**Kick-off: robot vacuum cleaner**

Our customer is a home-goods brand that sells online only. It wants a low-priced round robot vacuum for flats with hard floors, short rugs and pets. Plan for 60,000 a year. Cost matters in every choice. Returns eat the margin, and most come from tangled hair, robots stuck under furniture and parcel damage.

What it must do:

- Pass under furniture: at most 85 mm high and 350 mm across the body. Soft sweeping parts may stick out. At most 2.5 kg.
- Clean a track at least 300 mm wide, with 800 Pa of suction.
- Run 90 minutes on a charge at its rated 10 W, and recharge within 6 hours.
- Hold 0.3 litre of dirt, up to 0.2 kg, before any reaches the filter.
- Drive at 0.2 m/s or more, and cross rug edges and door strips of 5 mm.
- Never drive off a step of 50 mm or more. Stop its wheels when picked up.
- Notice a touch anywhere on its front half at a push of 5 N or less.
- Keep fingers away from the fan while the dirt container is out.
- Last two years at one full run a day.
- Arrive working after the packed carton has dropped 80 cm, on any side.
- Let the owner change every wearing part, battery included, with a cross-head screwdriver.

It must fit the brand's existing dock, which supplies 12 V at 0.5 A through two sprung contacts. The robot offers a flat metal face to each, centred 39 mm to either side of its middle line, 114 mm ahead of its centre and about 10 mm above the floor. The brand's plug-in charger has a 5.5 x 2.1 mm plug and must work too.

Processes and suppliers are open.

---

## What the brief loads

At 2.1 kg the robot weighs 20.6 N. If the two wheels carried all of it, each would bear 10.3 N. A 70 mm tyre meets a 5 mm edge with a lever of √(35² − 30²) = 18 mm, so climbing takes 10.3 × 0.018 = 0.19 N m per wheel.

Ninety minutes at 10 W is 15 Wh. Two years of daily runs is 2 × 365 × 1.5 = 1,100 hours. An 80 cm drop stopped by 40 mm of carton is about 20 g on average, and up to twice that at its peak.

## Getting dirt in without winding up hair

| Choice | Taken | Alternative | Why it loses |
|---|---|---|---|
| Pick-up | Plain slot, two side brushes | Slot with a driven roller brush | Hair winds round it, and it needs another drive from the 10 W. It would clean rugs deeper |
| Wheel motor | Across the robot, on the arm's pivot | In line with the wheel, inboard | With its rear shaft it is 37.6 mm long. From the tyre's inner face at 93 mm it would reach 55 mm from the middle; the bin's side is at 60 |
| Wheel mounting | Sprung arms | Fixed axles | Wheels hang in the air when the belly grounds, and give no pick-up signal |
| Battery | Two 18650 cells, stacked | Four cells | A second pair ahead of the first reaches 91 mm forward; the caster's well begins at 86.5 |
| Fan motor | Brushless | Brushed | 1,100 hours at 13,500 rpm is hard on brushes |

The slot is only 63 mm wide, so the side brushes make the track. Their axes stand 90.5 mm out and the bristles reach 77.5 mm: 2 × (90.5 + 77.5) = 336 mm. Inward, the tips pass 13 mm from the middle line, just ahead of the slot. Both turn inward.

A silicone scraper stands behind and beside the slot, 0.5 mm off the floor. Its front lip is cut away to 6 mm, so nearly all the air enters from the front, along the floor.

## One straight air path

Air rises through a chimney in the bin, lifts a silicone flap, passes over a dam into a mesh and pleated filter, and goes down into the fan and out at the tail. The fan therefore sees filtered air, and the flap keeps dirt in when suction stops.

Below the dam the bin holds about 117 × 82 × 37 mm less 30 ml of chimney: 325 ml.

The 56 mm impeller's tips run at π × 0.056 × 13,500 / 60 = 40 m/s. Then ρu² = 1.2 × 40² = 1,900 Pa, and 800 Pa needs 42 % of that. The shaft takes 0.0025 N m × 1,414 rad/s = 3.5 W from a 5 W motor. A grille in the inlet leaves gaps of 4.85 mm at most between its rings.

## Wheels that follow the floor

Each wheel trails on a 52 mm arm that drops 22°: 52 × sin 22° = 19.5 mm, more than the 10 mm under the belly. A tension spring on a 24 mm mast pulls about 6.5 N, so 6.5 × 24 / 52 = 3 N at the tyre. The robot's weight exceeds that and holds the arm against a rib in the top shell. A cam releases a microswitch when the wheel drops.

| Drive | Reduction | Gives | Needs |
|---|---|---|---|
| Wheel | 78:1, four spur stages | 0.11 N m rated, 3.1 N at the tyre, 0.26 m/s | 0.19 N m at an edge |
| Side brush | 37:1, three stages | 0.021 N m, 0.27 N at the tips, 123 rpm | Bristle drag, to be measured |

The wheel's driver limits current to 0.55 A, 2.2 times the running current, which gives at least 0.24 N m and covers the edge. At the drive's peak of 0.30 N m the last gear's teeth carry 0.30 / 0.0133 = 23 N, or 23 / (4.4 × 0.7 × 0.3) = 25 MPa, which acetal, yielding at about 65 MPa, takes for short peaks. The axle runs in a sintered bronze bush inside the hollow wheel and on a moulded spigot outboard.

A single caster carries the front. Its barrel roller snaps out for cleaning.

## Sensing steps and furniture

Three infrared sensors look down from a radius of 137 mm. Going forward, the caster's roller touches 99.5 mm ahead of centre, which leaves 37.5 mm to stop. From 0.26 m/s that takes 0.26² / (2 × 0.0375) = 0.9 m/s², or 1.9 N. With half the weight on the wheels that asks a friction of 0.2, and rubbery tyres give about 0.5. The delay of sensor and controller, 2.6 mm for each 10 ms, has yet to be taken off.

The bumper slides back 3 mm against two sprung levers, each with a microswitch. A spring gives about 1.1 N at 15 mm from the pivot, so 0.45 N at the lever's tip, 36.7 mm out.

## Pieces for a low price at 60,000 a year

| Pieces | Material | Process |
|---|---|---|
| Chassis, top shell, lid, bumper and strip, wheel gearcases and retainers, hubs, fan parts, bin parts, switch panel | ABS | Injection moulding |
| Gears, bumper levers, caster fork | Acetal | Injection moulding |
| Brush gearcases, caster roller | PA6 | Injection moulding |
| Side brushes | PP over nylon tufts | Injection moulding |
| Sensor windows, start button | PC | Injection moulding |
| Tyres | TPE | Injection moulding |
| Scraper, inlet flap | Silicone | Pressing |
| Charging plates | Brass, nickel plated | Stamping |
| Battery strap | Stainless steel | Stamping |
| Caster stem | C10C steel | Cold heading |
| Springs | Spring steel, stainless | Coiling |
| Gaskets, pad, felt washers, mesh, label | Foam, felt, fabric, PET | Die cutting |
| Circuit boards | FR4 | Bought to drawing |

Moulding asks for draft, 0.6 to 1° on most walls, and rounded inside corners. Outer walls are 3 mm and small housings about 2 mm. To save tools, one brush drive, one bumper lever and one motor pinion serve both sides. The wheel gearcases have to be handed.

The main bought parts are the motors, battery pack, filter, switches, jack, bushes, pins, magnets and screws.

## Leads

All leads plug into one main board across the front. Those to the tail lie in forks beside the bin. The wheel motor lies on the arm's pivot, so its plug moves only about 6 mm as the wheel drops. Plugs are alike only where their connections are, so a swapped lead damages nothing.

## Building and opening it

Caster, scraper, sensor windows and charging plates go into the chassis from below. Nearly all the rest drops in from above: sensor boards, wheel modules and brush drives, fan, bumper levers, battery, then the main board. The bin and top shell follow, with six screws from below. The bumper slides on from the front and its strip is screwed on underneath. Side brushes, one screw each, and the label go on last.

The lid opens by hand against 4 N of magnets, and the bin lifts out.

## Check against the brief

| Target | Verdict |
|---|---|
| 85 mm high, 350 mm across | Met: 76 and 315 mm |
| 2.5 kg | Met: 2.1 kg, estimated |
| 300 mm track | Met: 336 mm |
| 800 Pa | To be tested |
| 90 minutes | Met when new: 7.4 V × 2.5 Ah / 10 W = 111 minutes, and 100 with every drive at rated load (1.5 A). At 10 W the pack may lose 19 % with age. Cells of 2 Ah would give only 89 and 80 minutes |
| 6 hour recharge | To be tested: 2.5 Ah / 0.5 A = 5 hours plus the taper, so the controller starts the charger's 3-hour timer a second time. At 8.4 V that charge takes 4.2 W of the dock's 6 W. The power switch must be on |
| 0.3 litre, 0.2 kg | To be tested: 325 ml lies below the dam, but dirt that rises above the chimney starts to bury its flap. A chimney 27 mm high would allow only about 235 ml; at 35 mm it is 117 × 82 × 35 mm less 29 ml, about 305 ml. Under the bin cover the flap's 12 mm leaf still opens 45°, and 12 × sin 45° = 8.5 mm is the slot's own width. Whether the air then carries dirt over the dam has to be tested. The 0.2 kg adds only 2 N to the handle and latches |
| 0.2 m/s | Met at 7.4 V: 0.26 m/s. With the pack nearly flat, at 6 V, it falls to about 0.2 m/s, which is to be tested |
| 5 mm edges | To be tested: the wheels' torque suffices, but above roughly 3.8 N of traction a wheel, a trailing arm starts to lift the tail. Alone, the 20 mm caster roller would need a push of √(10² − 5²) / 5 = 1.7 times its load, which may take more. So a skid under its fork, 2 mm above the floor, rises ahead at 20° and takes the first 3 mm. At a friction of 0.3 that needs (0.36 + 0.3) / (1 − 0.36 × 0.3) = 0.74 times the load, and the roller's last 2 mm need √(10² − 8²) / 8 = 0.75 times. At 3.8 N a wheel that suffices for 7.6 / 0.75 = 10 N on the caster, half the robot's weight. Whether the skid drags on rugs has to be tested, and the climb just after reversing, when the roller still leads and meets the full 5 mm. There 7.6 N suffices for only 7.6 / 1.73 = 4.4 N on the caster, so the controller must first swing it round on the flat |
| 50 mm steps | To be tested forward, above all just after reversing, when the caster's roller still points ahead and leaves only 19.5 mm to stop. Nothing looks down at the tail, so the controller must reverse only along the way just driven, by 50 mm at most; that rule isn't in the model yet |
| Stop when picked up | To be tested: the switch acts only after about 17° of drop |
| 5 N touch | To be tested: from ahead the springs take about 1.15 N at full travel, and switches and friction add to it. From the side the guides turn the push back at 45°: with a friction of 0.3, 1.15 × 1.3 / 0.7 = 2.1 N at full travel, before the switches. Guides that turned 1 mm sideways into 3 mm back would jam at a friction of 0.33. Whether such light springs return the bumper has to be tested, and whether the switches act in time: the guides end a push from the side after 2 mm, with the bumper 1.6 mm back |
| Fingers and fan | Met: 4.85 mm gaps, under the 5.6 mm of the smallest child's test finger (IEC 61032) |
| Two years | To be tested: the brushed wheel and brush motors are the likely limit. The battery may fade sooner: two years are 730 charges, and such cells often lose 20 % in about 500, so cells rated for 730 have to be chosen |
| 80 cm carton drop | To be tested. At 20 g the lid alone pulls about 14 N on its 4 N magnets, and the bin pushes on it too, so the carton, not drawn so far, needs a pad that bears on the lid and holds it shut. The battery pushes on its strap with 0.098 × 20 × 9.81 = 19 N. A strap of 2 mm ABS would bend 19 × 82³ / (48 × 2,300 × 8) = 12 mm, with the main board 3 mm above it; 1.5 mm of stainless steel bends 19 × 82³ / (48 × 193,000 × 3.4) = 0.3 mm, or 0.7 mm at the peak |
| Screwdriver service | Met if worn motors are changed as whole modules, since they are soldered. The battery lies under 18 screws. There is no warranty seal, since the owner would have to break it |
| Dock and plug | Met: plates at 38.8 and 113.7 mm, 9.7 mm up; 5.5 x 2.1 jack |
| Tangled hair | To be tested: no roller brush winds it up, but the side brushes, caster and axles may |
| Stuck under furniture | To be tested: an edge 70 to 76 mm up meets the bumper's 6 mm rounding and may wedge the robot; if so, that rounding must shrink |
| Cost | Not costed: pieces, tools and assembly must be priced before release |

design.py (build123d, millimetres) builds the pieces and their assembly, and ends with product, the parts list, where each made piece names the folder of its shop programs. Its other words: bodies: what moves as one, the first standing still; joins: how the copies of a body hold; joints: a tree, each at 0 in the pose drawn; stops: copies that meet at the end of a range; couples: gears, screws, belts and cables; followers: pushed along until they touch; rolls: how it runs on the floor; springs: their two ends; cables: drawn only; order: each copy with the way it comes from, and how far; show: about six seconds of the product at work; along: threaded on before the wire is fixed; bends: pressed aside as the other moves; limbs: a latch, tab or flap that bends as part of its piece; yearly: how many are made in a year; spec: the ratings, loads, sizes and flows of such a product; drives: what moves each axis; tools: tool points with their payload. Part 1 of 4:

FILE: design.py
"""Round robot vacuum cleaner with a suction slot and two side brushes. It heads toward -y; +x is its left.
It stands on its wheels; when it is lifted they hang down by the angle DROP."""

import functools
import math

from build123d import *


CUT, COMMON, PRIVATE = Mode.SUBTRACT, Mode.INTERSECT, Mode.PRIVATE
SIDES = {"left": 1, "right": -1}
O = (0, 0)

# Mouldings and screws
WALL, THIN, DRAFT = 3, 2, 0.6
COVE, COVE_LOW, COVE_THIN, ROOT = WALL / 2, 1.2, THIN / 2, 0.8  # radii of inside corners: between outer walls, inner walls and thin walls, and at the root of a rib, lip or boss
PILOT, CLEAR, BOSS = 2.3, 3.3, 5.8  # for thread-forming screws 2.9
PILOT_S, CLEAR_S, BOSS_S = 1.75, 2.5, 4.8  # for thread-forming screws 2.2
PIN, PIN_RUN, PIN_SEAT, PIN_PRESS = 2, 2.15, 2.05, 1.985  # the last takes a knurled pin or shaft
END_PLAY, FOAM, SQUEEZED = 0.15, 2, 1.4  # beside a gear; a gasket or pad, free and fitted
PCB = 1.6

# Body
RADIUS, HEIGHT = 157.5, 76
BELLY, RIM, LEDGE, PARTING = 10, 20, 22.5, 23
FLOOR, DECK = BELLY + WALL, HEIGHT - WALL
SEAM, SEAM_GAP, SHOULDER = 48, 0.3, 6  # side seam and the radius of the top edge
NOSE_R = 148  # the wall behind the bumper
LEVER_GAP, LEVER_SILL, SIGHT_GAPS, SIGHT_TOP = (6.5, 36), 34, [(-27, -8), (-3.5, 3.5), (8, 27)], 67  # openings in that wall, in degrees from the nose
NOSE = [(0, BELLY), (124, BELLY, 15), (135.5, 13.5, 1), (140.5, LEDGE, COVE), (NOSE_R, LEDGE), (NOSE_R, SEAM)]
TAIL = [(0, BELLY), (130, BELLY, 6), (148.5, RIM, 2), (RADIUS, RIM, 2.5), (RADIUS, SEAM)]
RAMPS = [(84, BELLY - 4), (101, 16, 6), (131, 16, 5), (138.5, RIM - 0.5, 5), (170, RIM - 0.5)]  # y, z: the tail steps up to clear a sill
FLANK_AT, FLANK_SLOPE, BUMPER_GAP = (129, -4.5), 21, 6.3  # where the bumper ends and the side wall begins
NOTCHES, NOTCH_R, NOTCH_TOP = [(6.5, 9.5), (14.5, 39), (47, 64), (78.5, 83)], (139, 145), 24  # degrees from the nose
WELLS = [(62.5, 109, 11), (69.5, -109, 10), (138.5, 13, 9.5)]  # screw wells: x, y, mouth
WELL_TOP, WELL_FLOOR = 60, 2.5
DIMPLE_AT, DIMPLE_D = (40.3, 75), 20
LABEL, LABEL_RECESS, LABEL_Y, LABEL_DEPTH, FILM = (59, 36), (72, 37), 5.2, 0.4, 0.2
BELLY_SEAM, BELLY_SEAM_Y, SEAM_GROOVE = (83, 28), -66, (0.9, 0.25)  # a fine line round the battery's place
GUSSETS = (104, 114, 124, -104, -114, -124)  # of the side wall, degrees from the nose
FLOOR_RIBS = [((77, 79), (10, 135), 36), ((45, 128), (91, 93), 30), ((0, 87), (45, 47), 18), ((0, 66), (-86, -84), 36),
              ((69, 110), (108, 110), 28), ((100, 102), (78, 118), 28)]  # x, y, top
SHELL_RIBS = [((73.8, 75.8), (26, 140)), ((100, 102), (78, 120)), ((44, 128), (91, 93)), ((44, 88), (53, 55)), ((44, 88), (73, 75)), ((75, 112), (108, 110)), ((58, 60), (39, 92))]
PLENUM_X, PLENUM_Y = 56, 125.2  # walls that lead the fan's air to the exhaust slots
LANE_X, LANE_Z, LANE_FORKS = 68.5, 41.5, (6, 27)  # the leads from the tail lie in forks beside the bin
VENTS, VENT_PITCH, VENT_W, VENT_SILL = 15, 2.4, 3, 32  # exhaust slots

# Suction slot
SLOT, SLOT_Y, MOUTH, MOUTH_Y, LIP, DUCT_TOP = (63, 8.5), -37.2, (66, 16.4), -34.5, 8, 15
MOUND, LAND = (86, 30), 4.6
SCRAPER_T, SCRAPER_BEAD, SCRAPER_Z, INTAKE_Z = 1.2, 0.6, 0.5, 6  # the blade and the front lip end at these heights

# Charging plates
PLATE_AT, PLATE, PLATE_T, PLATE_BEND, PLATE_Z, PLATE_FOLD = (38.8, -113.7), (29.6, 10.6), 0.5, 0.5, 9.7, 2.6
POCKET, POCKET_DEPTH, PAD_TOP = (30.4, 18.6), 1.2, 13.8
TAG_W, TAG_TOP, TAG_RELIEF, TAG_ROOT = 2.8, 13, 1, 3  # push-on tab 2.8 x 0.5, DIN 46244; heights from the plate's face
RECEPTACLE_GRIP, RECEPTACLE_L = 6.4, 14

# Cliff sensors, in degrees from the nose
CLIFFS, CLIFF_R, CLIFF_FACE = (0, 71.5, -71.5), 137, 14
CLIFF_BLOCK, CLIFF_PANE = (28, 11.5), (23, 7.5, 1.4)
CLIFF_Z, CLIFF_BOARD, CLIFF_BOARD_AT, CLIFF_PIN = 29, (33, 11), (1.5, 0), (-12.4, 0)
EYE_TILT, EYE_Z, EYE_X, EYE_W = 20, 19, (2.6, 7.5, 10.8), 5.4  # emitter and receiver aim at one spot of the floor
DIODE_D, DIODE_L, DIODE_FLANGE, DIODE_PITCH, DIODE_BEND = 3, 5.2, 3.8, 2.54, 6.7  # T-1 case; its leads are bent upright this far from the lens

# Caster
CASTER_Y, CASTER_WELL, CASTER_ROOF, SOCKET_TOP = -108.5, 44, 29, 40
FORK_R, FORK_RIM, TRAIL, ROLLER_D, ROLLER_L, ROLLER_PIN = 20.6, 23, 9, 20, 18.4, 26
STEM_D, STEM_L, STEM_HEAD, STEM_GRIP = 4, 19.5, (7, 1.6), 7
BARB_X, BARB_Z, BARB_LAND, BARB = (11.7, ROLLER_PIN / 2 + 0.3), 9, 0.3, 0.45  # a barb reaches under each end of the roller's pin
FINGER_T, FINGER_Z, FINGER_SLIT = 1.2, (7.4, 13.6), 0.9  # it sits on a springy finger: thickness, tip and root, the slit round it
LUG_X, LUG_Y, LUG_TOP = 15.5, (-3, 4.7), 15  # the finger hangs in this lug; y counts from the pin

# Gears: module, teeth of the pinion, teeth of the wheel
SHIFT, BACKLASH = 0.3, 0.07
WHEEL_STAGES = [(0.5, 12, 28), (0.5, 12, 38), (0.6, 12, 40), (0.7, 12, 38)]
BRUSH_STAGE = (0.5, 12, 40)
WHEEL_RATIO = math.prod(big / small for _, small, big in WHEEL_STAGES)
BRUSH_RATIO = (BRUSH_STAGE[2] / BRUSH_STAGE[1]) ** 3
PINION_L = 4.5

# Wheel modules. In an arm's frame x runs from the pivot to the axle, y up and z outboard from the gearcase's inner face.
TYRE_D, TYRE_W, TYRE_BORE, TREADS, TREAD_W, TREAD_DEPTH, TREAD_RIB, TRACK = 70, 18, 55, 24, 3.6, 1.6, 2.6, 204
PIVOT_Y, PIVOT_Z, ARM, DROP, CASE_X = -19, TYRE_D / 2, 52, 22, 112
TYRE_Z, TYRE_STRETCH, TYRE_BEAD, BEAD_FLANK = TRACK / 2 - CASE_X, 0.5, 0.5, 0.6
OPENING = [(89, -8.5, 1.5), (128.5, -8.5, 1.5), (129.2, 17), (128.3, 42), (126.8, 52), (124.5, 61, 2), (113, 62, 2), (111.8, 76.5, 2), (89, 76.5, 1.5)]
OPENING_WAIST, ARCH_Y, ARCH_GAP, ARCH_WALL = 19, 24, 0.6, 2.2
FENCE = [(86.5, -11, 4), (120, -11), (120, ARCH_Y - 1), (131.6, ARCH_Y - 1), (130.9, 42.2, 60), (127.2, 63.4, 4.5), (115.3, 64.3, 2), (114.1, 79, 4.5), (86.5, 79, 4)]  # the wall round that opening
CASE_DEEP, CASE_SEAM, CASE_WALL, CASE_R = 12.5, 10, 1.8, [15, 11.5, 13.4, 15.9, 17.3]  # outline round each of the five shafts
CASE_SCREWS = [(20, -11.5), (35.5, 13), (63.8, -13.4)]
GEAR_Z, GEAR_L, GEAR_FACE, GEAR_PIN_Z, GEAR_PIN_L = 2.8, 8.8, 3.8, 1.2, 12
JOURNAL_D, SLEEVE_L, SADDLE_X, TRUNNION_D, TRUNNION_X = 28, 28, (84.5, 89), 8, (127.5, 131.5)
BUSH, AXLE_D, AXLE_HEX, AXLE_END, HUB_SEAT, SPIGOT = (8, 12, 8), 7.85, 6, -15, -8.5, 4.8
MAST, MAST_PEG, TOE_R, TOE_FOOT = 24, 4, 22, 12  # spring mast and stop
CAM_R, CAM_W, CAM_ARC = 17.65, 5, (158, 12)  # keeps the drop switch pressed until the wheel is 17 degrees down
SPRING_X, SPRING_D, SPRING_WIRE, SPRING_POST_Y, POST_NECK = 118.5, 6.4, 0.6, 71, 4.6
RETAINER_T, RETAINER_SCREWS = 3.5, [(102, -41), (133.7, -9.5), (84, 2.5), (121.8, -38.6)]
MOTOR_D, MOTOR_SCREW, MOTOR_TAG, MOTOR_370, MOTOR_300, TAG_300 = 24.4, 8.5, 8, 30.8, 12.3, 2.5  # faces of the 370 and 300 can motors
ENCODER_GAP, ENCODER_BOARD, DISC_D, DISC_GAP = 1.4, (-12, 22, 22), 11, 4.8

# Side brushes
BRUSH_AT, BRUSH_ANGLE = (90.5, -60.5), {1: 11.5, -1: 55.5}
DISH = [(0, 16.5), (15, 16.5, 20), (26.5, 14.2, 20), (34.6, 11.2), (35.8, BELLY - 0.5)]
HUB_D, DOME_D, HUB_Z, HUB_WEB, ARM_R, ARM_SECTION, REACH = 28, 25, (7, 15), 1.6, 35, (6.8, 3.8), 77.5
ARM_Z, RAKE, LEAF, LEAF_T = 6.8, 14, (16.5, 20), 1.2  # height of the arms' ends, their slope, and the thin stretch where they bend
TUFT_ROOT, TUFT_TIP = (27, 5, 1.8), (11.5, 1.4)
BRUSH_HEX, BRUSH_SHAFT, BRUSH_END, BRUSH_SEAT, NOSE_D, NOSE_Z = 5.4, 7, 10.8, 14.4, 12, 15.6
BOX_Z, BOX_TOP, BOX_R, BOX_LUGS = 20, 36, 13.3, [(17.5, 22.5), (-17.5, 22.5), (0, -16.5)]
BRUSH_GEAR_Z, BRUSH_PIN_Z, BRUSH_PINION, BRUSH_FACE = (26.6, 22.4), (24, 21), 4.6, 3  # first and second gear

# Bumper
TRAVEL, FLANGE_R, STEP_R, STEP_Z, STEP_SLOPE = 3, 143, 139, 73.3, 2
STRIP_R, STRIP_TOP, STRIP_NOTCH, STRIP_SINK, STRIP_BEVEL = 145, 22.2, (27, 148.5), 1, (3.5, 0.8)
STRIP_SCREWS, STRIP_SCREW_R, BUMPER_BOSS = (17, 50, 83), 154.2, 31
PEG_ANGLE, PEG_R, PEG, PEG_SWAY = 43, 147.6, (3.2, 5), 2.2
WINDOW_W, WINDOW_Z = 170, (54, 66)
LEVER_AT, LEVER_Z, LEVER_HUB, LEVER_TIP, LEVER_TAIL, LEVER_SPRING = (44, -128), 38, 6, 3, 23, 15
BUMP_SPRING_D, BUMP_SPRING_WIRE, BUMP_SPRING_L, LEVER_W = 5, 0.38, 16, 5
SWITCH, SWITCH_PITCH, SWITCH_HINGE, SWITCH_LIFT, SWITCH_REACH = (12.8, 6.5, 5.8), 6.5, (-5.4, 5.3), 12.5, 10.8
BUMP_SWITCH_AT, DROP_SWITCH_AT, DROP_PRESSED = (25, -138.15), (112.2, -41.85), 10.5
SWITCH_PILOT, SWITCH_BOSS = 1.55, 4.2  # for thread-forming screws 2

# Bin, filter and fan
BIN_X, BIN_Y, BIN_Z, BIN_R, BIN_FLANGE = 60.3, (-49, 36), (17, 63), 8, 3.3
TUB_X, TUB_Y, TUB_Z, DAM = 42, 97, 39.5, 56
CHIMNEY_TOP, FLAP_PEGS, FLAP_ROOT, FLAP_T, FLAP_OPEN = 54, [(20, -44.8), (-20, -44.8)], -42.5, 0.6, 45
FILTER, FILTER_Y, FILTER_Z, MESH_T, FRAME_T = (79.6, 57, 10), 66.25, 44, 0.3, 3
NUB, NUB_L, NUB_H, NUB_BAR, BEAD = 0.4, 8, 1.2, (1.2, 26), 0.25  # the prefilter's frame clicks under a bead in each side of the tub
COVER_Z, LATCH_Y, LATCH_Z, LATCH_W, LATCH_T = BIN_Z[1] + SQUEEZED, 16, 50, 14, 1.8
HANDLE_Y, HANDLE_Z, HANDLE_R, KNUCKLE = 14, 69.3, (33, 42), 2.6
BAY_TOP = 46
FAN_Y, FAN_Z, FAN_TOP, PORT_D, OUTLET = 76, 19.5, 35.5, 30, (12, 37, 52)
FAN_SCREWS, FAN_MOUNTS, MOUNT_H, MOUNT_HOLE = [(-34, -1), (28, -27.5), (9, 38)], [(49.5, -16), (-49.5, -16), (-12, 42)], 6, 7.5
GUARD_HUB, GUARD_RING, GUARD_BAR, GUARD_SPOKES = 8, 19, 1.3, 6  # finger guard in the inlet; no gap is over 5
FAN_MOTOR_SCREWS, FAN_BASE, BELL_D, BELL_TOP, FAN_LEADS = 12.5, 2.5, 20, 31, (0, -11)
IMPELLER_D, IMPELLER_Z, BLADES, BLADE_TOP, EYE_D, IMPELLER_T = 56, 25, 9, 33, 34, 1.2

# Lid and start button
LID_R, LID_SEAT, LID_TAB, LID_AXIS, LID_OPEN, LID_PIN, LID_PIN_X = 112, 113.6, 45, (120, 66), 100, (3, 18), 31
TROUGH_Y, TROUGH_Z, TROUGH_WALL, CRADLE, CHEEK, SHUT_OFF = 111, 56, 2.5, 2.2, 2.5, 3  # the lid's tab turns in this trough; the last is its draft
MAGNET_Y, MAGNET_Z, MAGNET, MAGNET_GAP = -82, 72.2, (6, 2), 0.5  # 4 N between them, 3.5 N at the finger
GRIP, DIP, DIP_Z = (26, 14), 22, 66  # a notch in the lid, over a dip in the shell
BUTTON_Y, BUTTON_D, BUTTON_BOARD, BUTTON_BOARD_Z, BUTTON_SCREWS, TACT_H, BUTTON_PLAY = -127, 13, (36, 22), 63.4, 13.5, 5, 0.4

# Battery, main board and switch panel
PACK, PACK_Y, STRAP_X, STRAP_Z, STRAP_T = (68, 19, 37), -62.4, 41, 51.4, 1.5
BOARD_Z, BOARD_X, BOARD_Y, BOARD_CORNER = 56.5, 60, (-128, -57), 12
BOARD_SCREWS = [(46, -74), (-46, -74), (42, -101), (-42, -101)]
PANEL_ANGLE, PANEL, PANEL_R, PANEL_T, PANEL_EAR, ROCKER_X, JACK_X = 137, (40, 17), 152.8, 1.6, 23, -9, 10
PANEL_Z = SEAM - PANEL[1] / 2

# Sockets of the main board: x, y, turn, JST series, ways. XH takes the pack's current, PH the motors' and the charger's, ZH signals.
# Two plugs are alike only where their pin-outs are, so a brush's plug has an empty third way
SOCKET_X, SOCKET_PITCH = 55.5, {"XH": 2.5, "PH": 2, "ZH": 1.5, "GH": 1.25}
SOCKETS = {
    **{name: (s * SOCKET_X, y, 90, *plug) for name, s, y, *plug in (("rocker", 1, -62.5, "XH", 2), ("jack", 1, -72.5, "PH", 2), ("fan", -1, -62.5, "PH", 4), ("battery", -1, -73.5, "XH", 3))},
    **{f"{side} {name}": (s * SOCKET_X, y, 90, *plug) for side, s in SIDES.items()
       for name, y, *plug in (("wheel", -85.5, "PH", 5), ("drop", -95, "ZH", 2), ("brush", -102.5, "PH", 3), ("cliff", -112, "ZH", 3))},
    "left bump": (31, -122, 0, "ZH", 2), "right bump": (-31, -122, 0, "ZH", 2), "front cliff": (23, -113, 0, "ZH", 3), "dock": (-23, -113, 0, "PH", 2), "button": (0, -62, 0, "ZH", 4),
}
SUPPLY_SOCKETS = [name for name, socket in SOCKETS.items() if "XH" in socket]
CLIFF_SOCKET, ENCODER_SOCKET, BUTTON_SOCKET = (14.2, 0), (15.5, 0), (0, 7.5)  # on the small boards
POWER_WIRE, SIGNAL_WIRE, WIRE_BEND, OVER = 1.2, 0.9, 4, 69  # 24 and 28 AWG, and the height at which they cross the board
OVER_SUPPLY = 70.5  # its plugs are taller


def lean(height, angle=DRAFT):
    return height * math.tan(math.radians(angle))


def polar(r, angle, about=O):
    return about[0] + r * math.cos(math.radians(angle)), about[1] + r * math.sin(math.radians(angle))


def heading(a, b):
    return math.degrees(math.atan2(b[1] - a[1], b[0] - a[0]))


def from_nose(r, angle):
    return polar(r, angle - 90)


def both(*points):
    return [(s * p[0], *p[1:]) for p in points for s in (1, -1)]


def centres(stage):
    return stage[0] * (stage[1] + stage[2]) / 2


def apex(a, to_a, b, to_b):
    """The point at these distances from a and b, to the left of the way from a to b."""
    span = math.dist(a, b)
    return polar(to_a, heading(a, b) + math.degrees(math.acos((to_a**2 + span**2 - to_b**2) / (2 * to_a * span))), a)


def meshing(shafts, stages):
    """How far each shaft of a train is turned, so that every pinion's tooth stands in its wheel's gap."""
    turns = [0]
    for a, b, (_, small, big) in zip(shafts, shafts[1:], stages):
        line = heading(a, b)
        turns.append(line + 180 + 180 / big - (turns[-1] - line) * small / big)
    return turns


def bumper_inside(z):
    return RADIUS - WALL - lean(z - STRIP_TOP)


FIRST, THIRD = polar(centres(WHEEL_STAGES[0]), 5), polar(centres(WHEEL_STAGES[3]), 198, (ARM, 0))
WHEEL_SHAFTS = [O, FIRST, apex(FIRST, centres(WHEEL_STAGES[1]), THIRD, centres(WHEEL_STAGES[2])), THIRD, (ARM, 0)]
BRUSH_FIRST, BRUSH_PITCH = (0, 14.4), centres(BRUSH_STAGE)
BRUSH_SHAFTS = [apex(O, BRUSH_PITCH, BRUSH_FIRST, BRUSH_PITCH), BRUSH_FIRST, apex(BRUSH_FIRST, BRUSH_PITCH, O, BRUSH_PITCH), O]
BRUSH_MOTOR_TURN = heading(*BRUSH_SHAFTS[:2]) + 90
LEVER_ARM = math.sqrt((bumper_inside(LEVER_Z + 2) - LEVER_TIP) ** 2 - LEVER_AT[1] ** 2) - LEVER_AT[0]
SPRING_Z, SPRING_Y = PIVOT_Z + MAST, (PIVOT_Y + 2.2, SPRING_POST_Y - 3.6)
SPRING_SPAN = SPRING_POST_Y - PIVOT_Y + (MAST_PEG + POST_NECK) / 2  # its fitted length inside the hooks
SEAT_Y = LEVER_AT[1] + LEVER_W / 2 + BUMP_SPRING_L
LEVER_TOP, POST_TOP, WASHER_T = LEVER_Z + LEVER_HUB / 2 + 0.3, SPRING_Z + 1.5, 0.5
MOUNT_TOP, FAN_LID = FAN_TOP - THIN + MOUNT_H, FAN_TOP + THIN
DIODE_LEADS = [(lean(EYE_Z, EYE_TILT) + polar(DIODE_BEND, EYE_TILT)[1], s * DIODE_PITCH / 2) for s in (1, -1)]
TAG_Y = PLATE[1] / 2 - PLATE_T / 2
LID_STOP = lean(HEIGHT - LID_AXIS[1], LID_OPEN / 2)  # the open lid leans on the trough's edge, this far behind its pins
TROUGH_X = LID_TAB + 0.3 + lean(HEIGHT - TROUGH_Z, SHUT_OFF)
FRAME_Z = FILTER_Z + FILTER[2] + MESH_T


# ---------------------------------------------------------------- features


def outline(points):
    """A polygon; a third number rounds that corner."""
    with BuildSketch() as sketch:
        Polygon(*[p[:2] for p in points], align=None)
        for x, y, r in (p for p in points if len(p) > 2 and p[2] > 0):
            fillet(sketch.vertices().sort_by_distance((x, y, 0))[0], r)
    return sketch.sketch


def rectangle(size, at=O, r=0, grow=0):
    x, y = size[0] / 2 + grow, size[1] / 2 + grow
    return outline([(at[0] + a * x, at[1] + b * y, r and r + grow) for a, b in ((-1, -1), (1, -1), (1, 1), (-1, 1))])


def oval(size, at=O, grow=0, turn=0):
    with BuildSketch() as sketch:
        with Locations(at):
            SlotOverall(size[0] + 2 * grow, size[1] + 2 * grow, rotation=turn)
    return sketch.sketch


def hexagon(across_flats):
    return outline([polar(across_flats / math.sqrt(3), 60 * k) for k in range(6)])


def sector(radii, angles):
    """A part of a ring about the middle of the robot, between two angles from the nose."""
    a, b = sorted(angles)
    with BuildSketch() as sketch:
        with BuildLine():
            inner, outer = [ThreePointArc(*[from_nose(r, t) for t in (a, (a + b) / 2, b)]) for r in radii]
            Line(inner @ 0, outer @ 0)
            Line(inner @ 1, outer @ 1)
        make_face()
    return sketch.sketch


def grown(sketch, by):
    with BuildSketch() as larger:
        add(sketch)
        offset(amount=by)
    return larger.sketch


def inset(profile, by):
    """An open profile moved to its left; one that starts on the axis stays on it."""
    ways = [heading(a, b) + 90 for a, b in zip(profile, profile[1:])]
    moved = []
    for p, before, after in zip(profile, ways[:1] + ways, ways + ways[-1:]):
        bend = (after - before + 180) % 360 - 180
        radius = max(p[2] - by * math.copysign(1, bend), 0) if len(p) > 2 else 0
        moved.append((*polar(by / math.cos(math.radians(bend / 2)), before + bend / 2, p), radius))
    return moved


def prism(sketch, z0, z1, taper=0):
    """The sketch extruded from z0 to z1. It narrows on the way by the draft angle; a negative angle widens it."""
    with BuildPart() as body:
        extrude(sketch.moved(Location((0, 0, z0))), abs(z1 - z0), dir=(0, 0, math.copysign(1, z1 - z0)))
        if taper:
            walls = [f for f in body.faces() if abs(f.normal_at().Z) < 0.01]
            draft(walls, Plane.XY.offset(z0), math.copysign(1, z1 - z0) * taper)
    return body.part


def block(xs, ys, z0, z1, taper=0, r=0):
    return prism(rectangle((abs(xs[1] - xs[0]), abs(ys[1] - ys[0])), (sum(xs) / 2, sum(ys) / 2), r), z0, z1, taper)


def turned(profile, at=O):
    """A closed profile (r, z) revolved about an upright axis."""
    with BuildPart() as body:
        revolve(Plane.XZ * outline(profile), Axis.Z)
    return body.part.moved(Location((*at[:2], 0)))


def post(at, d, z0, z1, taper=0, r=0):
    """A round boss or hole, d across at z0; r rounds its end at z1."""
    return turned([(0, z0), (d / 2, z0), (d / 2 - lean(abs(z1 - z0), taper), z1, r), (0, z1)], at)


def pilot(at, d, z0, z1, taper=DRAFT):
    """A cored hole for a thread-forming screw, a pin or a bush, with a lead-in at z0."""
    return turned([(0, z0), (d / 2 + 0.3, z0), (d / 2, z0 + math.copysign(0.3, z1 - z0)), (d / 2 - lean(abs(z1 - z0) - 0.3, taper), z1), (0, z1)], at)


def across(sketch, x0, x1):
    """A sketch in y, z extruded along x."""
    return Plane.YZ * prism(sketch, x0, x1)


def along(sketch, y0, y1, taper=0):
    """A sketch in x, z extruded along y."""
    return Plane.XZ * prism(sketch, -y0, -y1, taper)


def disc(d, at=O):
    with BuildSketch() as sketch:
        with Locations(at):
            Circle(d / 2)
    return sketch.sketch


def twins(*shapes):
    """Features of the left side, with their mirror images."""
    return [*shapes, *[s.mirror(Plane.YZ) for s in shapes]]


def at_height(part, *heights):
    """The edges that lie level at one of these heights."""
    return [e for e in part.edges() if any(all(abs((e @ t).Z - z) < 0.001 for t in (0, 0.4, 1)) for z in heights)]


def inside_corners(part, edges):
    """Those of the edges along which two faces of the part meet in a hollow."""
    sides = {edge: [] for edge in edges}
    for face in part.faces():
        for edge in face.edges():
            if edge in sides:
                sides[edge].append((face.normal_at(edge @ 0.5), edge % 0.5))
    return [edge for edge, ((normal, way), *others) in sides.items() if others and normal.cross(way).dot(others[0][0]) > 0.05]


def blend(body, radius):
    """Rounds the inside corners that the last feature has made in the body."""
    fillet(inside_corners(body, body.edges(Select.NEW)), radius)


def eased(solid, z, radius):
    """The solid with its edges at height z rounded; as a cutter it leaves a round inside corner."""
    with BuildPart() as body:
        add(solid)
        fillet(at_height(body, z), radius)
    return body.part


def rooted(wall, z, radius):
    """A wall, rib or boss that stands on a flat face at height z, with a radius at its root."""
    box = wall.bounding_box()
    floor = block((box.min.X - 5, box.max.X + 5), (box.min.Y - 5, box.max.Y + 5), z, z - math.copysign(5, box.center().Z - z))
    with BuildPart() as body:
        add([wall, floor])
        fillet(inside_corners(body, at_height(body, z)), radius)
        add(floor, mode=CUT)
    return body.part


def at_rim(angle, r):
    """A frame on the rim: x along it, y toward the middle of the robot."""
    return Location((*from_nose(r, angle), 0), (0, 0, angle))


def at_cliff(angle):
    """The frame of a cliff sensor; x points to the end with the socket."""
    return at_rim(angle, CLIFF_R) * Rotation(0, 0, 180 * (angle > 0))


def flank(shift, half=174, r=0):
    """In plan, all that lies behind the bumper's ends, with its front edge moved back by shift; r rounds that edge's ends."""
    x, y = FLANK_AT
    edge = [(u, y + shift + lean(u - x, FLANK_SLOPE), corner) for u, corner in ((x - 7, 0), (half, r))]
    return outline([*edge, (half, 175), (-half, 175), *[(-u, v, corner) for u, v, corner in edge[::-1]]])


@functools.cache
def teeth(module, count, shift):
    """A spur gear of 20 degrees, with a tooth on +x. Each flank is the arc through three points of the involute."""
    pressure = math.radians(20)
    pitch = module * count / 2
    base, tip, root = pitch * math.cos(pressure), pitch + module * (1 + shift), pitch - module * (1.25 - shift)
    thick = module * (math.pi / 2 + 2 * shift * math.tan(pressure)) - BACKLASH
    involute = lambda a: math.tan(a) - a
    half = lambda r: math.degrees(thick / (2 * pitch) + involute(pressure) - involute(math.acos(min(base / r, 1))))
    foot = root if root > base - 0.1 else base
    radii = (foot, (foot + tip) / 2, tip)
    edges = []
    for k in range(count):
        middle, pitch_angle = 360 * k / count, 360 / count
        rise, fall = [[polar(r, middle + way * half(r)) for r in radii[::-way]] for way in (-1, 1)]
        gap = [fall[-1], polar(root, middle + half(foot)), polar(root, middle + pitch_angle - half(foot)), polar(foot, middle + pitch_angle - half(foot))]
        edges += [Edge.make_three_point_arc(*rise), Edge.make_line(rise[-1], fall[0]), Edge.make_three_point_arc(*fall)]
        edges += [Edge.make_line(a, b) for a, b in zip(gap, gap[1:]) if math.dist(a, b) > 1e-6]
    return Face(Wire(edges))


def pinion_teeth(stage):
    return teeth(stage[0], stage[1], SHIFT)


def wheel_teeth(stage):
    return teeth(stage[0], stage[2], -SHIFT)


# ---------------------------------------------------------------- chassis


def pan(t, top):
    """The body's underside and side wall, t further in: 0 is the skin."""
    way = 1 if t else -1
    ramps, dish = inset(RAMPS, t), inset(DISH, t)

    def bowl(profile):
        *rim, (r, *_) = inset(profile, t)
        return turned([*rim, (r, PARTING + t), (r + way * lean(top - PARTING - t), top), (0, top)])

    with BuildPart() as behind:
        add(prism(flank(t), PARTING, 0, DRAFT * 2))
        add(prism(flank(t), PARTING, top, -way * DRAFT))
        add(bowl(TAIL), mode=COMMON)
    with BuildPart() as body:
        add(bowl(NOSE))
        add(prism(flank(WALL + 1), 0, HEIGHT + 1), mode=CUT)
        add(behind.part)
        if not t:  # where the nose's wall meets the flanks
            fillet([e for e in inside_corners(body, body.edges(Select.NEW)) if abs((e @ 0.5).X) > NOSE_R - 1], COVE_LOW)
        add([
            across(outline([*ramps, (ramps[-1][0], 0), (ramps[0][0], 0)]), -170, 170),
            *[turned([*dish, (dish[-1][0], 0), (0, 0)], at) for at in both(BRUSH_AT)],
            caster_well(t),
        ], mode=CUT)
    return body.part


def notches():
    (inner, outer), flare = NOTCH_R, lean(NOTCH_TOP - 15, 2)
    groove = turned([(inner - flare, 15), (outer + flare, 15), (outer, NOTCH_TOP, COVE_THIN), (inner, NOTCH_TOP, COVE)])
    return [groove & prism(sector((inner - 1, outer + 1), (s * a, s * b)), NOTCH_TOP, 15, -2) for a, b in NOTCHES for s in (1, -1)]


def caster_well(t):
    return post((0, CASTER_Y), CASTER_WELL + 2 * t, BELLY - 1, CASTER_ROOF + t, 1, COVE + t)


def pan_room():
    """The room inside the pan, with every corner round. At the nose a ledge runs over the notches."""
    ramps, dish = inset(RAMPS, WALL), inset([*DISH[:3], polar(20, heading(DISH[2], DISH[3]), DISH[2])], WALL)
    nose = [*NOSE[:3], (NOTCH_R[0] - 0.2, RIM - 0.5), (NOTCH_R[0], NOTCH_TOP, 1), (NOSE_R, NOTCH_TOP), (NOSE_R, SEAM)]

    def bowl(profile):
        rim = [(x, z, max(r, THIN)) for x, z, r in inset(profile, WALL)[1:-1]]
        return turned([(0, FLOOR), *rim, (rim[-1][0] + lean(HEIGHT - rim[-1][1], 1), HEIGHT), (0, HEIGHT)])

    with BuildPart() as room:
        add(bowl(TAIL))
        add(prism(flank(WALL + lean(PARTING)), 0, HEIGHT + 1, -DRAFT), mode=COMMON)
        fillet([e for e in room.edges(Select.NEW) if abs((e @ 0.5).X) > FLANK_AT[0] - 6.5 and (e @ 0.5).Z < HEIGHT - 1], COVE)
        add(bowl(nose) - prism(flank(2 * WALL), 0, HEIGHT + 1))
        for rise, radius in (
            (across(outline([*ramps, (ramps[-1][0], 0), (ramps[0][0], 0)]), -170, 170), 2.5),
            ([turned([*dish, (dish[-1][0], 0), (0, 0)], at) for at in both(BRUSH_AT)], COVE), (caster_well(WALL), COVE),
        ):
            add(rise, mode=CUT)
            fillet(room.edges(Select.NEW), radius)
    return room.part


def panel_place():
    """The face that carries the rocker switch and the jack; z points out of the robot."""
    return at_rim(PANEL_ANGLE, PANEL_R) * Location((0, 0, PANEL_Z), (90, 0, 0))


def saddle(xs, bore, half, z0, z1, r=0):
    """A wall across the wheel arm's pivot, with half a bearing in it."""
    with BuildPart() as wall:
        add(block(xs, (PIVOT_Y - half, PIVOT_Y + half), z0, z1, -DRAFT, r))
        add(across(disc(bore, (PIVOT_Y, PIVOT_Z)), xs[0] - 1, xs[1] + 1), mode=CUT)
    return wall.part


def ribbed_post(at, shoulder, top, base, ribs=(45, 135)):
    """The ends of its ribs are a shoulder; a screw clamps a washer on the neck above it."""
    with BuildPart() as column:
        add(post(O, POST_NECK - 0.05, top, base, -DRAFT))
        add([Rotation(0, 0, a) * block((-3.9, 3.9), (-0.6, 0.6), shoulder, base, -DRAFT) for a in ribs])
    return column.part.moved(Location((*at, 0)))


def switch_screw(at):
    return at[0] - SWITCH_PITCH / 2, at[1]


def switch_pin(at, z):
    """A microswitch has a pin in one hole and a screw in the other."""
    return post((at[0] + SWITCH_PITCH / 2, at[1]), 1.95, z - 0.5, z + 3)


def peg_guide(at):
    """Centres the bumper at rest, and turns a push from the side into one to the rear."""
    half, front, rear = PEG[0] / 2 - 0.2, -PEG[1] / 2 - 0.05, PEG[1] / 2 + TRAVEL + 0.05
    side = [(half, front, 0.5), (half + PEG_SWAY, front + PEG_SWAY, 0), (half + PEG_SWAY, rear, 0.8)]
    return outline([(at[0] + s * x, at[1] + y, r) for s in (1, -1) for x, y, r in side[::s]])


def plenum(root, edge):
    """The chassis and the top shell each carry half the height of these walls."""
    with BuildPart() as walls:
        add(block((-PLENUM_X, PLENUM_X), (PLENUM_Y, RADIUS + 10), root, edge, DRAFT, r=4))
        add(block((2.8 - PLENUM_X, PLENUM_X - 2.8), (PLENUM_Y + 2.8, RADIUS + 20), root, edge, -DRAFT, r=1.2), mode=CUT)
    return walls.part


def cliff_tower(angle):
    return at_cliff(angle) * prism(oval(CLIFF_BLOCK, grow=0.6), CLIFF_Z, BELLY + 1, -1)


def chassis_walls():
    """Walls, towers and bosses that stand in the chassis, each with the radius at its root."""
    base = BELLY + 1
    with BuildPart() as bay:  # guides the bin
        add(prism(tub_plan(3.3), base, BAY_TOP, DRAFT))
        add(prism(tub_plan(0.4), base, BAY_TOP, -1), mode=CUT)
        add(block((-TUB_X - 3, TUB_X + 3), (BIN_Y[1] - 5, BIN_Y[1] + 5), base, BAY_TOP, -1), mode=CUT)
    with BuildPart() as exhaust:  # the fan's outlet lies in its gap
        add(plenum(base, SEAM))
        add(block((OUTLET[0] - THIN - 0.4, OUTLET[1] + THIN + 0.4), (PLENUM_Y - 5, PLENUM_Y + 5), base, SEAM, -DRAFT), mode=CUT)
    with BuildPart() as fence:  # round the wheel; the high part keeps leads off the tyre
        add(prism(outline(FENCE), base, SEAM, DRAFT))
        add(block((CASE_X - 6, 140), (-20, ARCH_Y), OPENING_WAIST, SEAM, -1), mode=CUT)
        add(block((80, 140), (-20, 9), OPENING_WAIST, SEAM, -1), mode=CUT)
    land, socket = prism(oval(SLOT, (0, SLOT_Y), LAND), DUCT_TOP, base, -1), post((0, CASTER_Y), 9, SOCKET_TOP, CASTER_ROOF, -1)
    towers = [post((x, y), d + 5, base, WELL_TOP, 1) for x, y, d in both(*WELLS)]
    bosses = [post(at, d, top, base, -DRAFT) for at, d, top, *_ in chassis_bosses() if d and at not in both(*RETAINER_SCREWS[1:])]
    journal, trunnion = saddle(SADDLE_X, JOURNAL_D + 0.3, 17.5, PIVOT_Z, base), saddle(TRUNNION_X, TRUNNION_D + 0.3, 7, PIVOT_Z, base, 1)
    return [
        ([bay.part, land, exhaust.part, socket], COVE_LOW), ([*twins(fence.part, trunnion), *map(cliff_tower, CLIFFS[1:])], COVE_THIN),
        (towers, COVE_LOW), (twins(journal), COVE_LOW), (bosses, ROOT),
    ]


def chassis_ribs():
    """Ribs, seats and posts that stand in the chassis."""
    base = BELLY + 1
    switch_z = LEVER_Z - SWITCH[2] / 2
    seat_x = LEVER_AT[0] + LEVER_SPRING
    with BuildPart() as cradle:  # holds the battery against the bay
        add(prism(rectangle(PACK, (0, PACK_Y), 1, 2.4), base, 38, DRAFT))
        add(prism(rectangle((PACK[0], 2 * PACK[1]), (0, PACK_Y + PACK[1] / 2), 1, 0.4), base, 38, -DRAFT), mode=CUT)
    with BuildPart() as seat:  # takes the end of a bumper spring
        add(block((seat_x - 4.3, seat_x + 5.5), (SEAT_Y - 4, SEAT_Y + 1.6), LEVER_Z + 3, base, -DRAFT))
        add(block((seat_x - 2.8, seat_x + 2.8), (SEAT_Y - 6, SEAT_Y), LEVER_Z, LEVER_Z + 3), mode=CUT)
        add(block((seat_x - 2.8, seat_x + 2.8), (SEAT_Y - 6, SEAT_Y), LEVER_Z, base, DRAFT), mode=CUT)
    with BuildPart() as forks:
        add([block((BIN_X + 2, LANE_X + 5.5), (y - THIN / 2, y + THIN / 2), base, BAY_TOP, DRAFT) for y in LANE_FORKS])
        add(block((LANE_X - 3.2, LANE_X + 3.2), (-20, 50), LANE_Z, BAY_TOP, -1), mode=CUT)
    x, y = BUMP_SWITCH_AT
    with BuildPart() as inside:
        add([
            cradle.part, *[block((-xs[1], xs[1]), ys, base, top, DRAFT) for xs, ys, top in FLOOR_RIBS if not xs[0]],
            *twins(
                seat.part, forks.part, *[block(xs, ys, base, top, DRAFT) for xs, ys, top in FLOOR_RIBS if xs[0]],
                block((44, 45.5), (-25, 30), BIN_Z[0], base, -1),  # the bin stands on it
                *[post(at, BOSS, PIVOT_Z, base, -DRAFT) for at in RETAINER_SCREWS[1:]],
                block((FENCE[1][0] - 1, OPENING[2][0] + THIN), (FENCE[1][1] + 0.3, ARCH_Y + 0.5), base, OPENING_WAIST, DRAFT),  # the fence's low corner
                prism(rectangle(POCKET, (PLATE_AT[0], PLATE_AT[1] + 3), 1, 2), base, PAD_TOP),
                block((x - 3, x + 5.5), (y - 1.2, y + 1.2), switch_z, base, -DRAFT), switch_pin(BUMP_SWITCH_AT, switch_z),
                ribbed_post(LEVER_AT, LEVER_Z - LEVER_HUB / 2, LEVER_TOP, base), ribbed_post((SPRING_X, SPRING_POST_Y), SPRING_Z - 1.5, POST_TOP, base, [0]),
                block((SPRING_X - 5, SPRING_X), (SPRING_POST_Y - THIN / 2, SPRING_POST_Y + THIN / 2), SEAM, base, -DRAFT),  # ties the post to the fence, against its spring
                *[block((x - 0.9, x + 0.9), (y - 5, y), PIVOT_Z - 1, base, -DRAFT) for x, y in ((131, RETAINER_SCREWS[1][1]), (85.9, RETAINER_SCREWS[2][1]))],  # tie two bosses to the saddles
                post(WELLS[0], 9.8, WELL_TOP, WELL_TOP + 1.5)),
            *[ribbed_post((u, FAN_Y + v), FAN_TOP - THIN, MOUNT_TOP, base) for u, v in FAN_MOUNTS],
            cliff_tower(CLIFFS[0]), *[at_cliff(a) * post(CLIFF_PIN, 1.8, CLIFF_Z - 1, CLIFF_Z + 2.2) for a in CLIFFS],
            *[at_rim(PANEL_ANGLE, PANEL_R) * block((s * 19.8, s * 21.3), (PANEL_T + 0.2, PANEL_T + 11), SEAM - 2, base, -DRAFT) for s in (1, -1)],  # behind the switch panel
            *[at_rim(a, 146) * block((-0.7, 0.7), (-10.5, 12), SEAM - 1, base, -DRAFT) for a in GUSSETS],
        ])
    return inside.part


def chassis_bosses():
    """Place, diameter (0 where the screw goes into something else), height, pilot and its depth."""
    box_lugs = [(x - u, y - v) for x, y in both(BRUSH_AT) for u, v in BOX_LUGS]
    return [
        *[(at, BOSS, PIVOT_Z, PILOT, 19) for at in both(*RETAINER_SCREWS)],
        *[(at, BOSS, BOX_TOP - THIN, PILOT, 14) for at in box_lugs],
        *[((x, FAN_Y + y), 0, MOUNT_TOP, PILOT_S, 10) for x, y in FAN_MOUNTS],
        *[(at, SWITCH_BOSS, LEVER_Z - SWITCH[2] / 2, SWITCH_PILOT, 8) for at in both(switch_screw(BUMP_SWITCH_AT))],
        *[(at, BOSS, BOARD_Z, PILOT, 20) for at in BOARD_SCREWS],
        *[(at, BOSS_S, STRAP_Z, PILOT_S, 12) for at in both((STRAP_X, PACK_Y))],
        *[(at, 0, LEVER_TOP, PILOT_S, 10) for at in both(LEVER_AT)],
        *[(at, 0, POST_TOP, PILOT_S, 10) for at in both((SPRING_X, SPRING_POST_Y))],
        *[(from_nose(CLIFF_R, a), 0, CLIFF_Z, PILOT_S, 10) for a in CLIFFS],
    ]


def funnel(t):
    """The scraper's outside, t further in: a sleeve with a bead, and a mouth that opens to the rear."""
    throat = rectangle(SLOT, (0, SLOT_Y), 4, SCRAPER_T - t)
    with BuildPart() as body:
        loft([Location((0, 0, SCRAPER_Z)) * rectangle(MOUTH, (0, MOUTH_Y), 7, -t), Location((0, 0, BELLY + 1)) * throat])
        add(prism(throat, BELLY + 1, DUCT_TOP))
        if not t:
            add(prism(rectangle(SLOT, (0, SLOT_Y), 4, SCRAPER_T + SCRAPER_BEAD), DUCT_TOP - SCRAPER_T, DUCT_TOP))
    return body.part


def wheel_opening():
    """Narrowest where the mould's halves meet."""
    waist = OPENING_WAIST - THIN
    with BuildPart() as opening:
        add([prism(outline(OPENING), waist, 5, -DRAFT), prism(outline(OPENING), waist, OPENING_WAIST), prism(outline(OPENING), OPENING_WAIST, SEAM, -DRAFT)])
    return opening.part


def cliff_pocket():
    """A rebate for the pane, and two shafts with a wall between them; their outer walls lean with the diodes."""
    pane_top, (inner, mouth, outer) = CLIFF_FACE + CLIFF_PANE[2], EYE_X
    with BuildPart() as shaft:
        add(block((inner, outer), (-EYE_W / 2, EYE_W / 2), pane_top, CLIFF_Z, -DRAFT, r=1.5))
        add(along(outline([(mouth, pane_top), (outer + 1, pane_top), (outer + 1, EYE_Z + 6.5), (mouth, pane_top + 0.8)]), -EYE_W, EYE_W), mode=CUT)
    with BuildPart() as pocket:
        add([prism(oval(CLIFF_BLOCK, grow=0.3), CLIFF_FACE, BELLY - 1, -10), prism(oval(CLIFF_PANE, grow=0.1), CLIFF_FACE, pane_top), *twins(shaft.part)])
    return pocket.part

def plate_pocket():
    """A charging plate is folded round a pad between two slots, in a shallow pocket."""
    x, y = PLATE_AT
    front, pad, face = y - PLATE[1] / 2 - 1, PLATE[1] / 2 - PLATE_T - 0.03, PLATE_Z + PLATE_T
    left, right = x - POCKET[0] / 2, x + POCKET[0] / 2
    with BuildPart() as pocket:
        add(prism(outline([(left, front, 0.3), (right, front, 0.3), (right, front + POCKET[1], 5), (left, front + POCKET[1], 5)]), BELLY + POCKET_DEPTH, BELLY - 1, -30))
        add(across(outline([(y - pad, face, 0.5), (y + pad, face, 0.5), (y + pad, FLOOR), (y - pad, FLOOR)]), left - 1, right + 1), mode=CUT)
        slot = [(pad, BELLY + POCKET_DEPTH), (pad + 1.1, BELLY + POCKET_DEPTH), (pad + 1.1, PAD_TOP), (pad - 0.3, PAD_TOP), (pad, PAD_TOP - 0.3)]
        add([across(outline([(y + s * u, z) for u, z in slot[::s]]), left + 0.3, right - 0.3) for s in (1, -1)])
        add(block((left + 0.3, right - 0.3), (y - pad - 1.1, y + pad + 1.1), PAD_TOP, CASTER_ROOF + WALL, -DRAFT))  # room for the folding punch
    return pocket.part


def belly_seam():
    wide, deep = SEAM_GROOVE
    with BuildPart() as groove:
        add(prism(rectangle(BELLY_SEAM, (0, BELLY_SEAM_Y), 1.5, wide / 2), BELLY, BELLY + deep, 50))
        add(prism(rectangle(BELLY_SEAM, (0, BELLY_SEAM_Y), 1.5, -wide / 2), BELLY, BELLY + deep, -50), mode=CUT)
    return groove.part


def make_chassis():
    pegs = both(from_nose(PEG_R, PEG_ANGLE))
    vents = [180 + VENT_PITCH * (k - VENTS // 2) for k in range(VENTS)]
    within = pan(WALL - 0.4, HEIGHT)
    with BuildPart() as chassis:
        add([pan(0, SEAM), prism(rectangle(MOUND, (0, MOUTH_Y), 13), BELLY, LIP, 70),
             *[at_rim(a, CLIFF_R) * prism(oval(CLIFF_BLOCK), CLIFF_FACE, LEDGE + 1, -1) for a in CLIFFS],
             *[prism(oval((PEG[1] + 3.6, PEG[0] + 3.8), at, turn=90), LEDGE, LEDGE + WALL) for at in pegs],
             *[post((x, y + TRAVEL - 0.5), PEG[0] + 2 * PEG_SWAY + 4, LEDGE, LEDGE + WALL) for x, y in pegs]])
        add(pan_room(), mode=CUT)
        for walls, radius in chassis_walls():
            add([wall & within for wall in walls])
            blend(chassis, radius)
        add(at_cliff(0) * prism(rectangle(CLIFF_BOARD, CLIFF_BOARD_AT, grow=0.2), CLIFF_Z, SOCKET_TOP, -DRAFT), mode=CUT)  # the front board lies in a step of the caster's well
        add(chassis_ribs() & within)
        add([
            *notches(), funnel(0), belly_seam(), *twins(wheel_opening(), plate_pocket()),
            *[at_rim(a, CLIFF_R) * cliff_pocket() for a in CLIFFS],
            *[post((x, y), d, BELLY - 1, WELL_TOP - WELL_FLOOR, 1, ROOT) for x, y, d in both(*WELLS)],  # screw wells
            *[post(at, CLEAR, WELL_TOP - WELL_FLOOR, WELL_TOP) for at in both(*WELLS)],
            *[post(at, 6.5, WELL_TOP, WELL_TOP + 1.5, -15) for at in both(WELLS[0])],  # these two locate the top shell
            *[post(at, NOSE_D + 0.4, BELLY, BOX_Z) for at in both(BRUSH_AT)],  # brush shafts
            pilot((0, CASTER_Y), STEM_D + 0.35, SOCKET_TOP, CASTER_ROOF),
            prism(rectangle(LABEL_RECESS, (0, LABEL_Y), 1.5), BELLY + LABEL_DEPTH, BELLY, -50),
            *[post(at, DIMPLE_D, BELLY, BELLY + 0.9, 45) for at in both(DIMPLE_AT)],
            *twins(prism(sector((135, 152), (PEG_ANGLE - 2.6, PEG_ANGLE + 2.6)), LEDGE + WALL, SEAM, -1), prism(sector((144, 152), LEVER_GAP), LEVER_SILL, SEAM, -1)),
            *[prism(peg_guide(at), LEDGE, LEDGE + WALL) for at in pegs],
            *[at_rim(a, RADIUS) * block((-VENT_W / 2, VENT_W / 2), (-1, 4), VENT_SILL, SEAM, -1) for a in vents],
            at_rim(PANEL_ANGLE, PANEL_R) * block((-PANEL[0] / 2 - 0.1, PANEL[0] / 2 + 0.1), (-6, 0), SEAM - PANEL[1], SEAM, -DRAFT),
            *[pilot(at, d, top, top - depth) for at, _, top, d, depth in chassis_bosses()],
        ], mode=CUT)
    return chassis.part


def intake(reach):
    """The notch in the scraper's front lip, drawn out this far ahead and to each side."""
    return across(outline([(SLOT_Y - reach, 0), (SLOT_Y + 1, 0), (SLOT_Y - 1, INTAKE_Z), (SLOT_Y - reach, INTAKE_Z)]), -reach, reach)


def make_scraper():
    """Its blade stands behind and beside the slot, so that all the air comes in from the front, along the floor."""
    with BuildPart() as scraper:
        add(funnel(0))
        add(funnel(SCRAPER_T), mode=CUT)
        add(intake(MOUTH[0]), mode=CUT)
    return scraper.part


def make_label():
    with BuildPart() as label:
        add(prism(rectangle(LABEL, r=0.8), 0, FILM))
    return label.part


def channel(high, fold):
    """A strip bent to a channel; fold turns its edges in. The tab of the rear edge stays upright, clear of the plastic."""
    outer, inner, bend = PLATE[1] / 2, PLATE[1] / 2 - PLATE_T, PLATE_BEND + PLATE_T
    top = bool(fold)
    with BuildPart() as plate:
        add(across(outline([(-outer, 0, bend), (outer, 0, bend), (outer, high, top * bend), (-outer, high, top * bend)]), -PLATE[0] / 2, PLATE[0] / 2))
        room = [(s * inner, z, r) for s, z, r in ((-1, PLATE_T, PLATE_BEND), (1, PLATE_T, PLATE_BEND), (1, high - top * PLATE_T, top * PLATE_BEND), (-1, high - top * PLATE_T, top * PLATE_BEND))]
        add(across(outline(room), -PLATE[0], PLATE[0]), mode=CUT)
        if fold:
            add(block((-PLATE[0], PLATE[0]), (fold - outer, outer - fold), high - 1, high), mode=CUT)
        add(block((-TAG_W / 2 - TAG_RELIEF, TAG_W / 2 + TAG_RELIEF), (0, outer + 1), TAG_ROOT, TAG_TOP), mode=CUT)
        tab = [(TAG_W / 2, TAG_ROOT), (TAG_W / 2, TAG_TOP - 0.6), (TAG_W / 2 - 0.6, TAG_TOP)]
        add(along(outline([*tab, *[(-x, z) for x, z in tab[::-1]]]), inner, outer))
    return plate.part


def make_charging_plate():
    """Its edges are folded over inside the chassis."""
    return channel(PAD_TOP - PLATE_Z + PLATE_T, PLATE_FOLD)


def make_cliff_window():
    with BuildPart() as pane:
        add(prism(oval(CLIFF_PANE), 0, CLIFF_PANE[2]))
        add([prism(rectangle((8.4, 5), (s * 4.8, 0), 1), 0, 0.3, 50) for s in (1, -1)], mode=CUT)  # polished fields, set back from scratches
        add(block((CLIFF_PANE[0] / 2 - 0.4, CLIFF_PANE[0]), (-5, 5), 0, CLIFF_PANE[2]), mode=CUT)  # room for the stub of the gate
    return pane.part


# ---------------------------------------------------------------- top shell, lid and button


def step(r):
    """The height of the step on which the bumper's flange rides."""
    return STEP_Z - lean(r - STEP_R, STEP_SLOPE)


def cap(t):
    """The top shell's outside, t further in."""
    foot, narrow = SEAM + SEAM_GAP - bool(t), lambda z: lean(z - PARTING) + t
    rear = [(0, foot), (RADIUS - narrow(foot), foot), (RADIUS - narrow(HEIGHT), HEIGHT - t, SHOULDER - t), (0, HEIGHT - t)]
    front = [(0, foot), (NOSE_R - narrow(foot), foot), (NOSE_R - narrow(STEP_Z - t), step(NOSE_R) - t, 1), (STEP_R - t, STEP_Z - t, 1), (STEP_R - t - 0.2, HEIGHT - t, 1), (0, HEIGHT - t)]
    with BuildPart() as body:
        add(turned(rear))
        add(prism(flank(t + 0.3, rear[1][0] - 0.2, COVE) if t else flank(0.3), SEAM - 1, HEIGHT, DRAFT), mode=COMMON)
        add(turned(front))
    return body.part


def bin_well(grow, top):
    """The bin comes out through this, with room for a finger at each latch."""
    foot = SEAM + SEAM_GAP
    with BuildPart() as well:
        add([prism(bin_plan(BIN_FLANGE + 0.7 + grow), foot, top, -DRAFT), prism(rectangle((2 * BIN_X + 26, 28), (0, LATCH_Y), 5, grow), foot, top, -DRAFT)])
    return well.part


def battery_gap():
    """The wall of the bin's well stops short of the pack."""
    return block((-PACK[0] / 2 - 2, PACK[0] / 2 + 2), (BIN_Y[0] - 9, BIN_Y[0] - 2), SEAM + SEAM_GAP, FLOOR + PACK[2] + 1, 5)


def sight_gaps():
    """The infrared emitters and receivers look out through these."""
    return [prism(sector((141, 152), gap), SEAM + SEAM_GAP, SIGHT_TOP, 3) for gap in SIGHT_GAPS]


def trough(grow=0):
    """The room in which the lid's tab turns."""
    half = TROUGH_X + 1.4 * grow
    return block((-half, half), (TROUGH_Y - grow, LID_AXIS[0] + LID_STOP + grow), HEIGHT, TROUGH_Z - grow, SHUT_OFF, r=1.6 * grow)


def pin_slot(way):
    """Half a bearing for a lid pin, open upward (1) or downward (-1)."""
    y, z = LID_AXIS
    r, end = LID_PIN[0] / 2 + 0.08, z + way * 14
    with BuildSketch() as slot:
        add([disc(2 * r, LID_AXIS), outline([(y - r, z), (y + r, z), (y + r + lean(14), end), (y - r - lean(14), end)][::way])])
    return across(slot.sketch, LID_PIN_X, LID_PIN_X + LID_PIN[1] + 3)


def pin_caps():
    """The steel that forms these meets the trough's, and leaves a closed eye between cap and cradle."""
    with BuildPart() as caps:
        add(pin_slot(-1))
        add([trough(), block((0, LID_TAB + 0.3), (TROUGH_Y, RADIUS), TROUGH_Z, SEAM, 0)], mode=CUT)
    return twins(caps.part)


def finger_dip(grow=0):
    return block((-GRIP[0] / 2 - grow, GRIP[0] / 2 + grow), (-LID_R - 1 - grow, DIP - LID_R - 1 + grow), HEIGHT, DIP_Z - grow, 5, r=5 + grow)


def wheel_arch(grow, front):
    """In plan, the room over the tyre, grown by a wall's thickness and open at the front."""
    inner, outer, rear = OPENING[0][0] - ARCH_GAP - grow, OPENING[2][0] + ARCH_GAP + grow, OPENING[-1][1] + ARCH_GAP + grow
    return outline([(inner, front), (outer, front), (outer, rear, 11 + grow), (inner, rear, 2.4 + grow)])


def make_top_shell():
    axis_y, axis_z = LID_AXIS
    foot, root, within = SEAM + SEAM_GAP, DECK + 0.5, cap(WALL - 0.4)
    with BuildPart() as cradle:
        add(block((LID_TAB - CRADLE, LID_TAB + 2), (axis_y - 4, axis_y + 4), axis_z + 2, TROUGH_Z - 1, -DRAFT))
        add(pin_slot(1), mode=CUT)
        add(trough(), mode=COMMON)
    with BuildPart() as well:
        add(bin_well(WALL, DECK - 1))
        fillet(inside_corners(well, well.edges()), THIN)
    with BuildPart() as hollow:  # of the trough; the edge that the open lid leans on stays straight over the tab's width
        add(trough())
        fillet(hollow.edges() - at_height(hollow, HEIGHT), COVE_LOW)
    with BuildPart() as ribs:
        add(twins(*[block(xs, ys, root, foot + 1, DRAFT) for xs, ys in SHELL_RIBS]))
        add([at_rim(a, 146) * block((-0.9, 0.9), (-10.5, 12), root, foot + 1, DRAFT) for a in GUSSETS])
        add(twins(prism(wheel_arch(0, 0), foot, root, DRAFT)), mode=CUT)
        add(twins(block((CASE_X + 11.6, OPENING[2][0] + 2), (PIVOT_Y + ARM - 0.8, PIVOT_Y + ARM + 0.8), PIVOT_Z + CASE_R[-1], root, -DRAFT)))  # the loaded arm stops here, over its axle
        add(within, mode=COMMON)
    arch = prism(wheel_arch(ARCH_WALL, ARCH_Y + 2) - wheel_arch(0, 0), foot, root, -DRAFT)  # keeps what the wheel throws up out of the body
    bosses = [*[post(at, 6.2, WELL_TOP, root, -DRAFT) for at in both(*WELLS)], *[post(at, BOSS_S, BUTTON_BOARD_Z + PCB, root, -DRAFT) for at in both((BUTTON_SCREWS, BUTTON_Y))]]
    with BuildPart() as shell:
        add(cap(0))
        add(cap(WALL), mode=CUT)
        for feature, radius in (
            (post(O, 2 * (LID_SEAT + 2.4), root, DECK - WALL, 8, COVE_LOW), COVE),  # the tray in which the lid lies
            (well.part, COVE), (eased(finger_dip(THIN), DIP_Z - THIN, THIN + COVE_THIN), COVE_THIN), (trough(TROUGH_WALL), COVE_LOW),
            (twins(arch), COVE_LOW), (plenum(root, foot) & within, COVE_LOW), (bosses, COVE_LOW),
        ):
            add(feature)
            blend(shell, radius)
        add([ribs.part, post((0, MAGNET_Y), MAGNET[0] + 6, DECK - 1, MAGNET_Z - 4.5, 1), block((-TROUGH_X - THIN, TROUGH_X + THIN), (LID_R - 20, TROUGH_Y), root, DECK - WALL, SHUT_OFF)])
        add([
            post(O, 2 * LID_SEAT, HEIGHT, DECK, 5, COVE_LOW), bin_well(0, DECK), eased(finger_dip(), DIP_Z, COVE_THIN), battery_gap(), *sight_gaps(),
            hollow.part, *pin_caps(), block((-TROUGH_X, TROUGH_X), (LID_R - 20, TROUGH_Y + WALL), HEIGHT, DECK, SHUT_OFF),
            *twins(block((OPENING[0][0] + 2, CASE_X + 1), (PIVOT_Y + ARM - 13, PIVOT_Y + ARM + 13), DECK - WALL - 1, DECK - 1.5, 30)),  # room for the tyre
            post((0, MAGNET_Y), MAGNET[0] + 4, MAGNET_Z - MAGNET_GAP, DECK), post((0, MAGNET_Y), MAGNET[0] + 0.2, MAGNET_Z - MAGNET_GAP - MAGNET[1], MAGNET_Z),
            *[block((x - math.copysign(5, x), x + math.copysign(15, x)), (y - 5.5, y + 5.5), DECK - WALL - 1, DECK - 1.5, 30) for x, y, *_ in map(SOCKETS.get, SUPPLY_SOCKETS)],  # room over the supply's plugs
            post((0, BUTTON_Y), BUTTON_D + 0.5, DECK, HEIGHT, -1),
            *[pilot(at, PILOT, WELL_TOP, DECK - 1) for at in both(*WELLS)],
            *[pilot(at, PILOT_S, BUTTON_BOARD_Z + PCB, DECK) for at in both((BUTTON_SCREWS, BUTTON_Y))],
        ], mode=CUT)
        add(twins(cradle.part))
    return shell.part
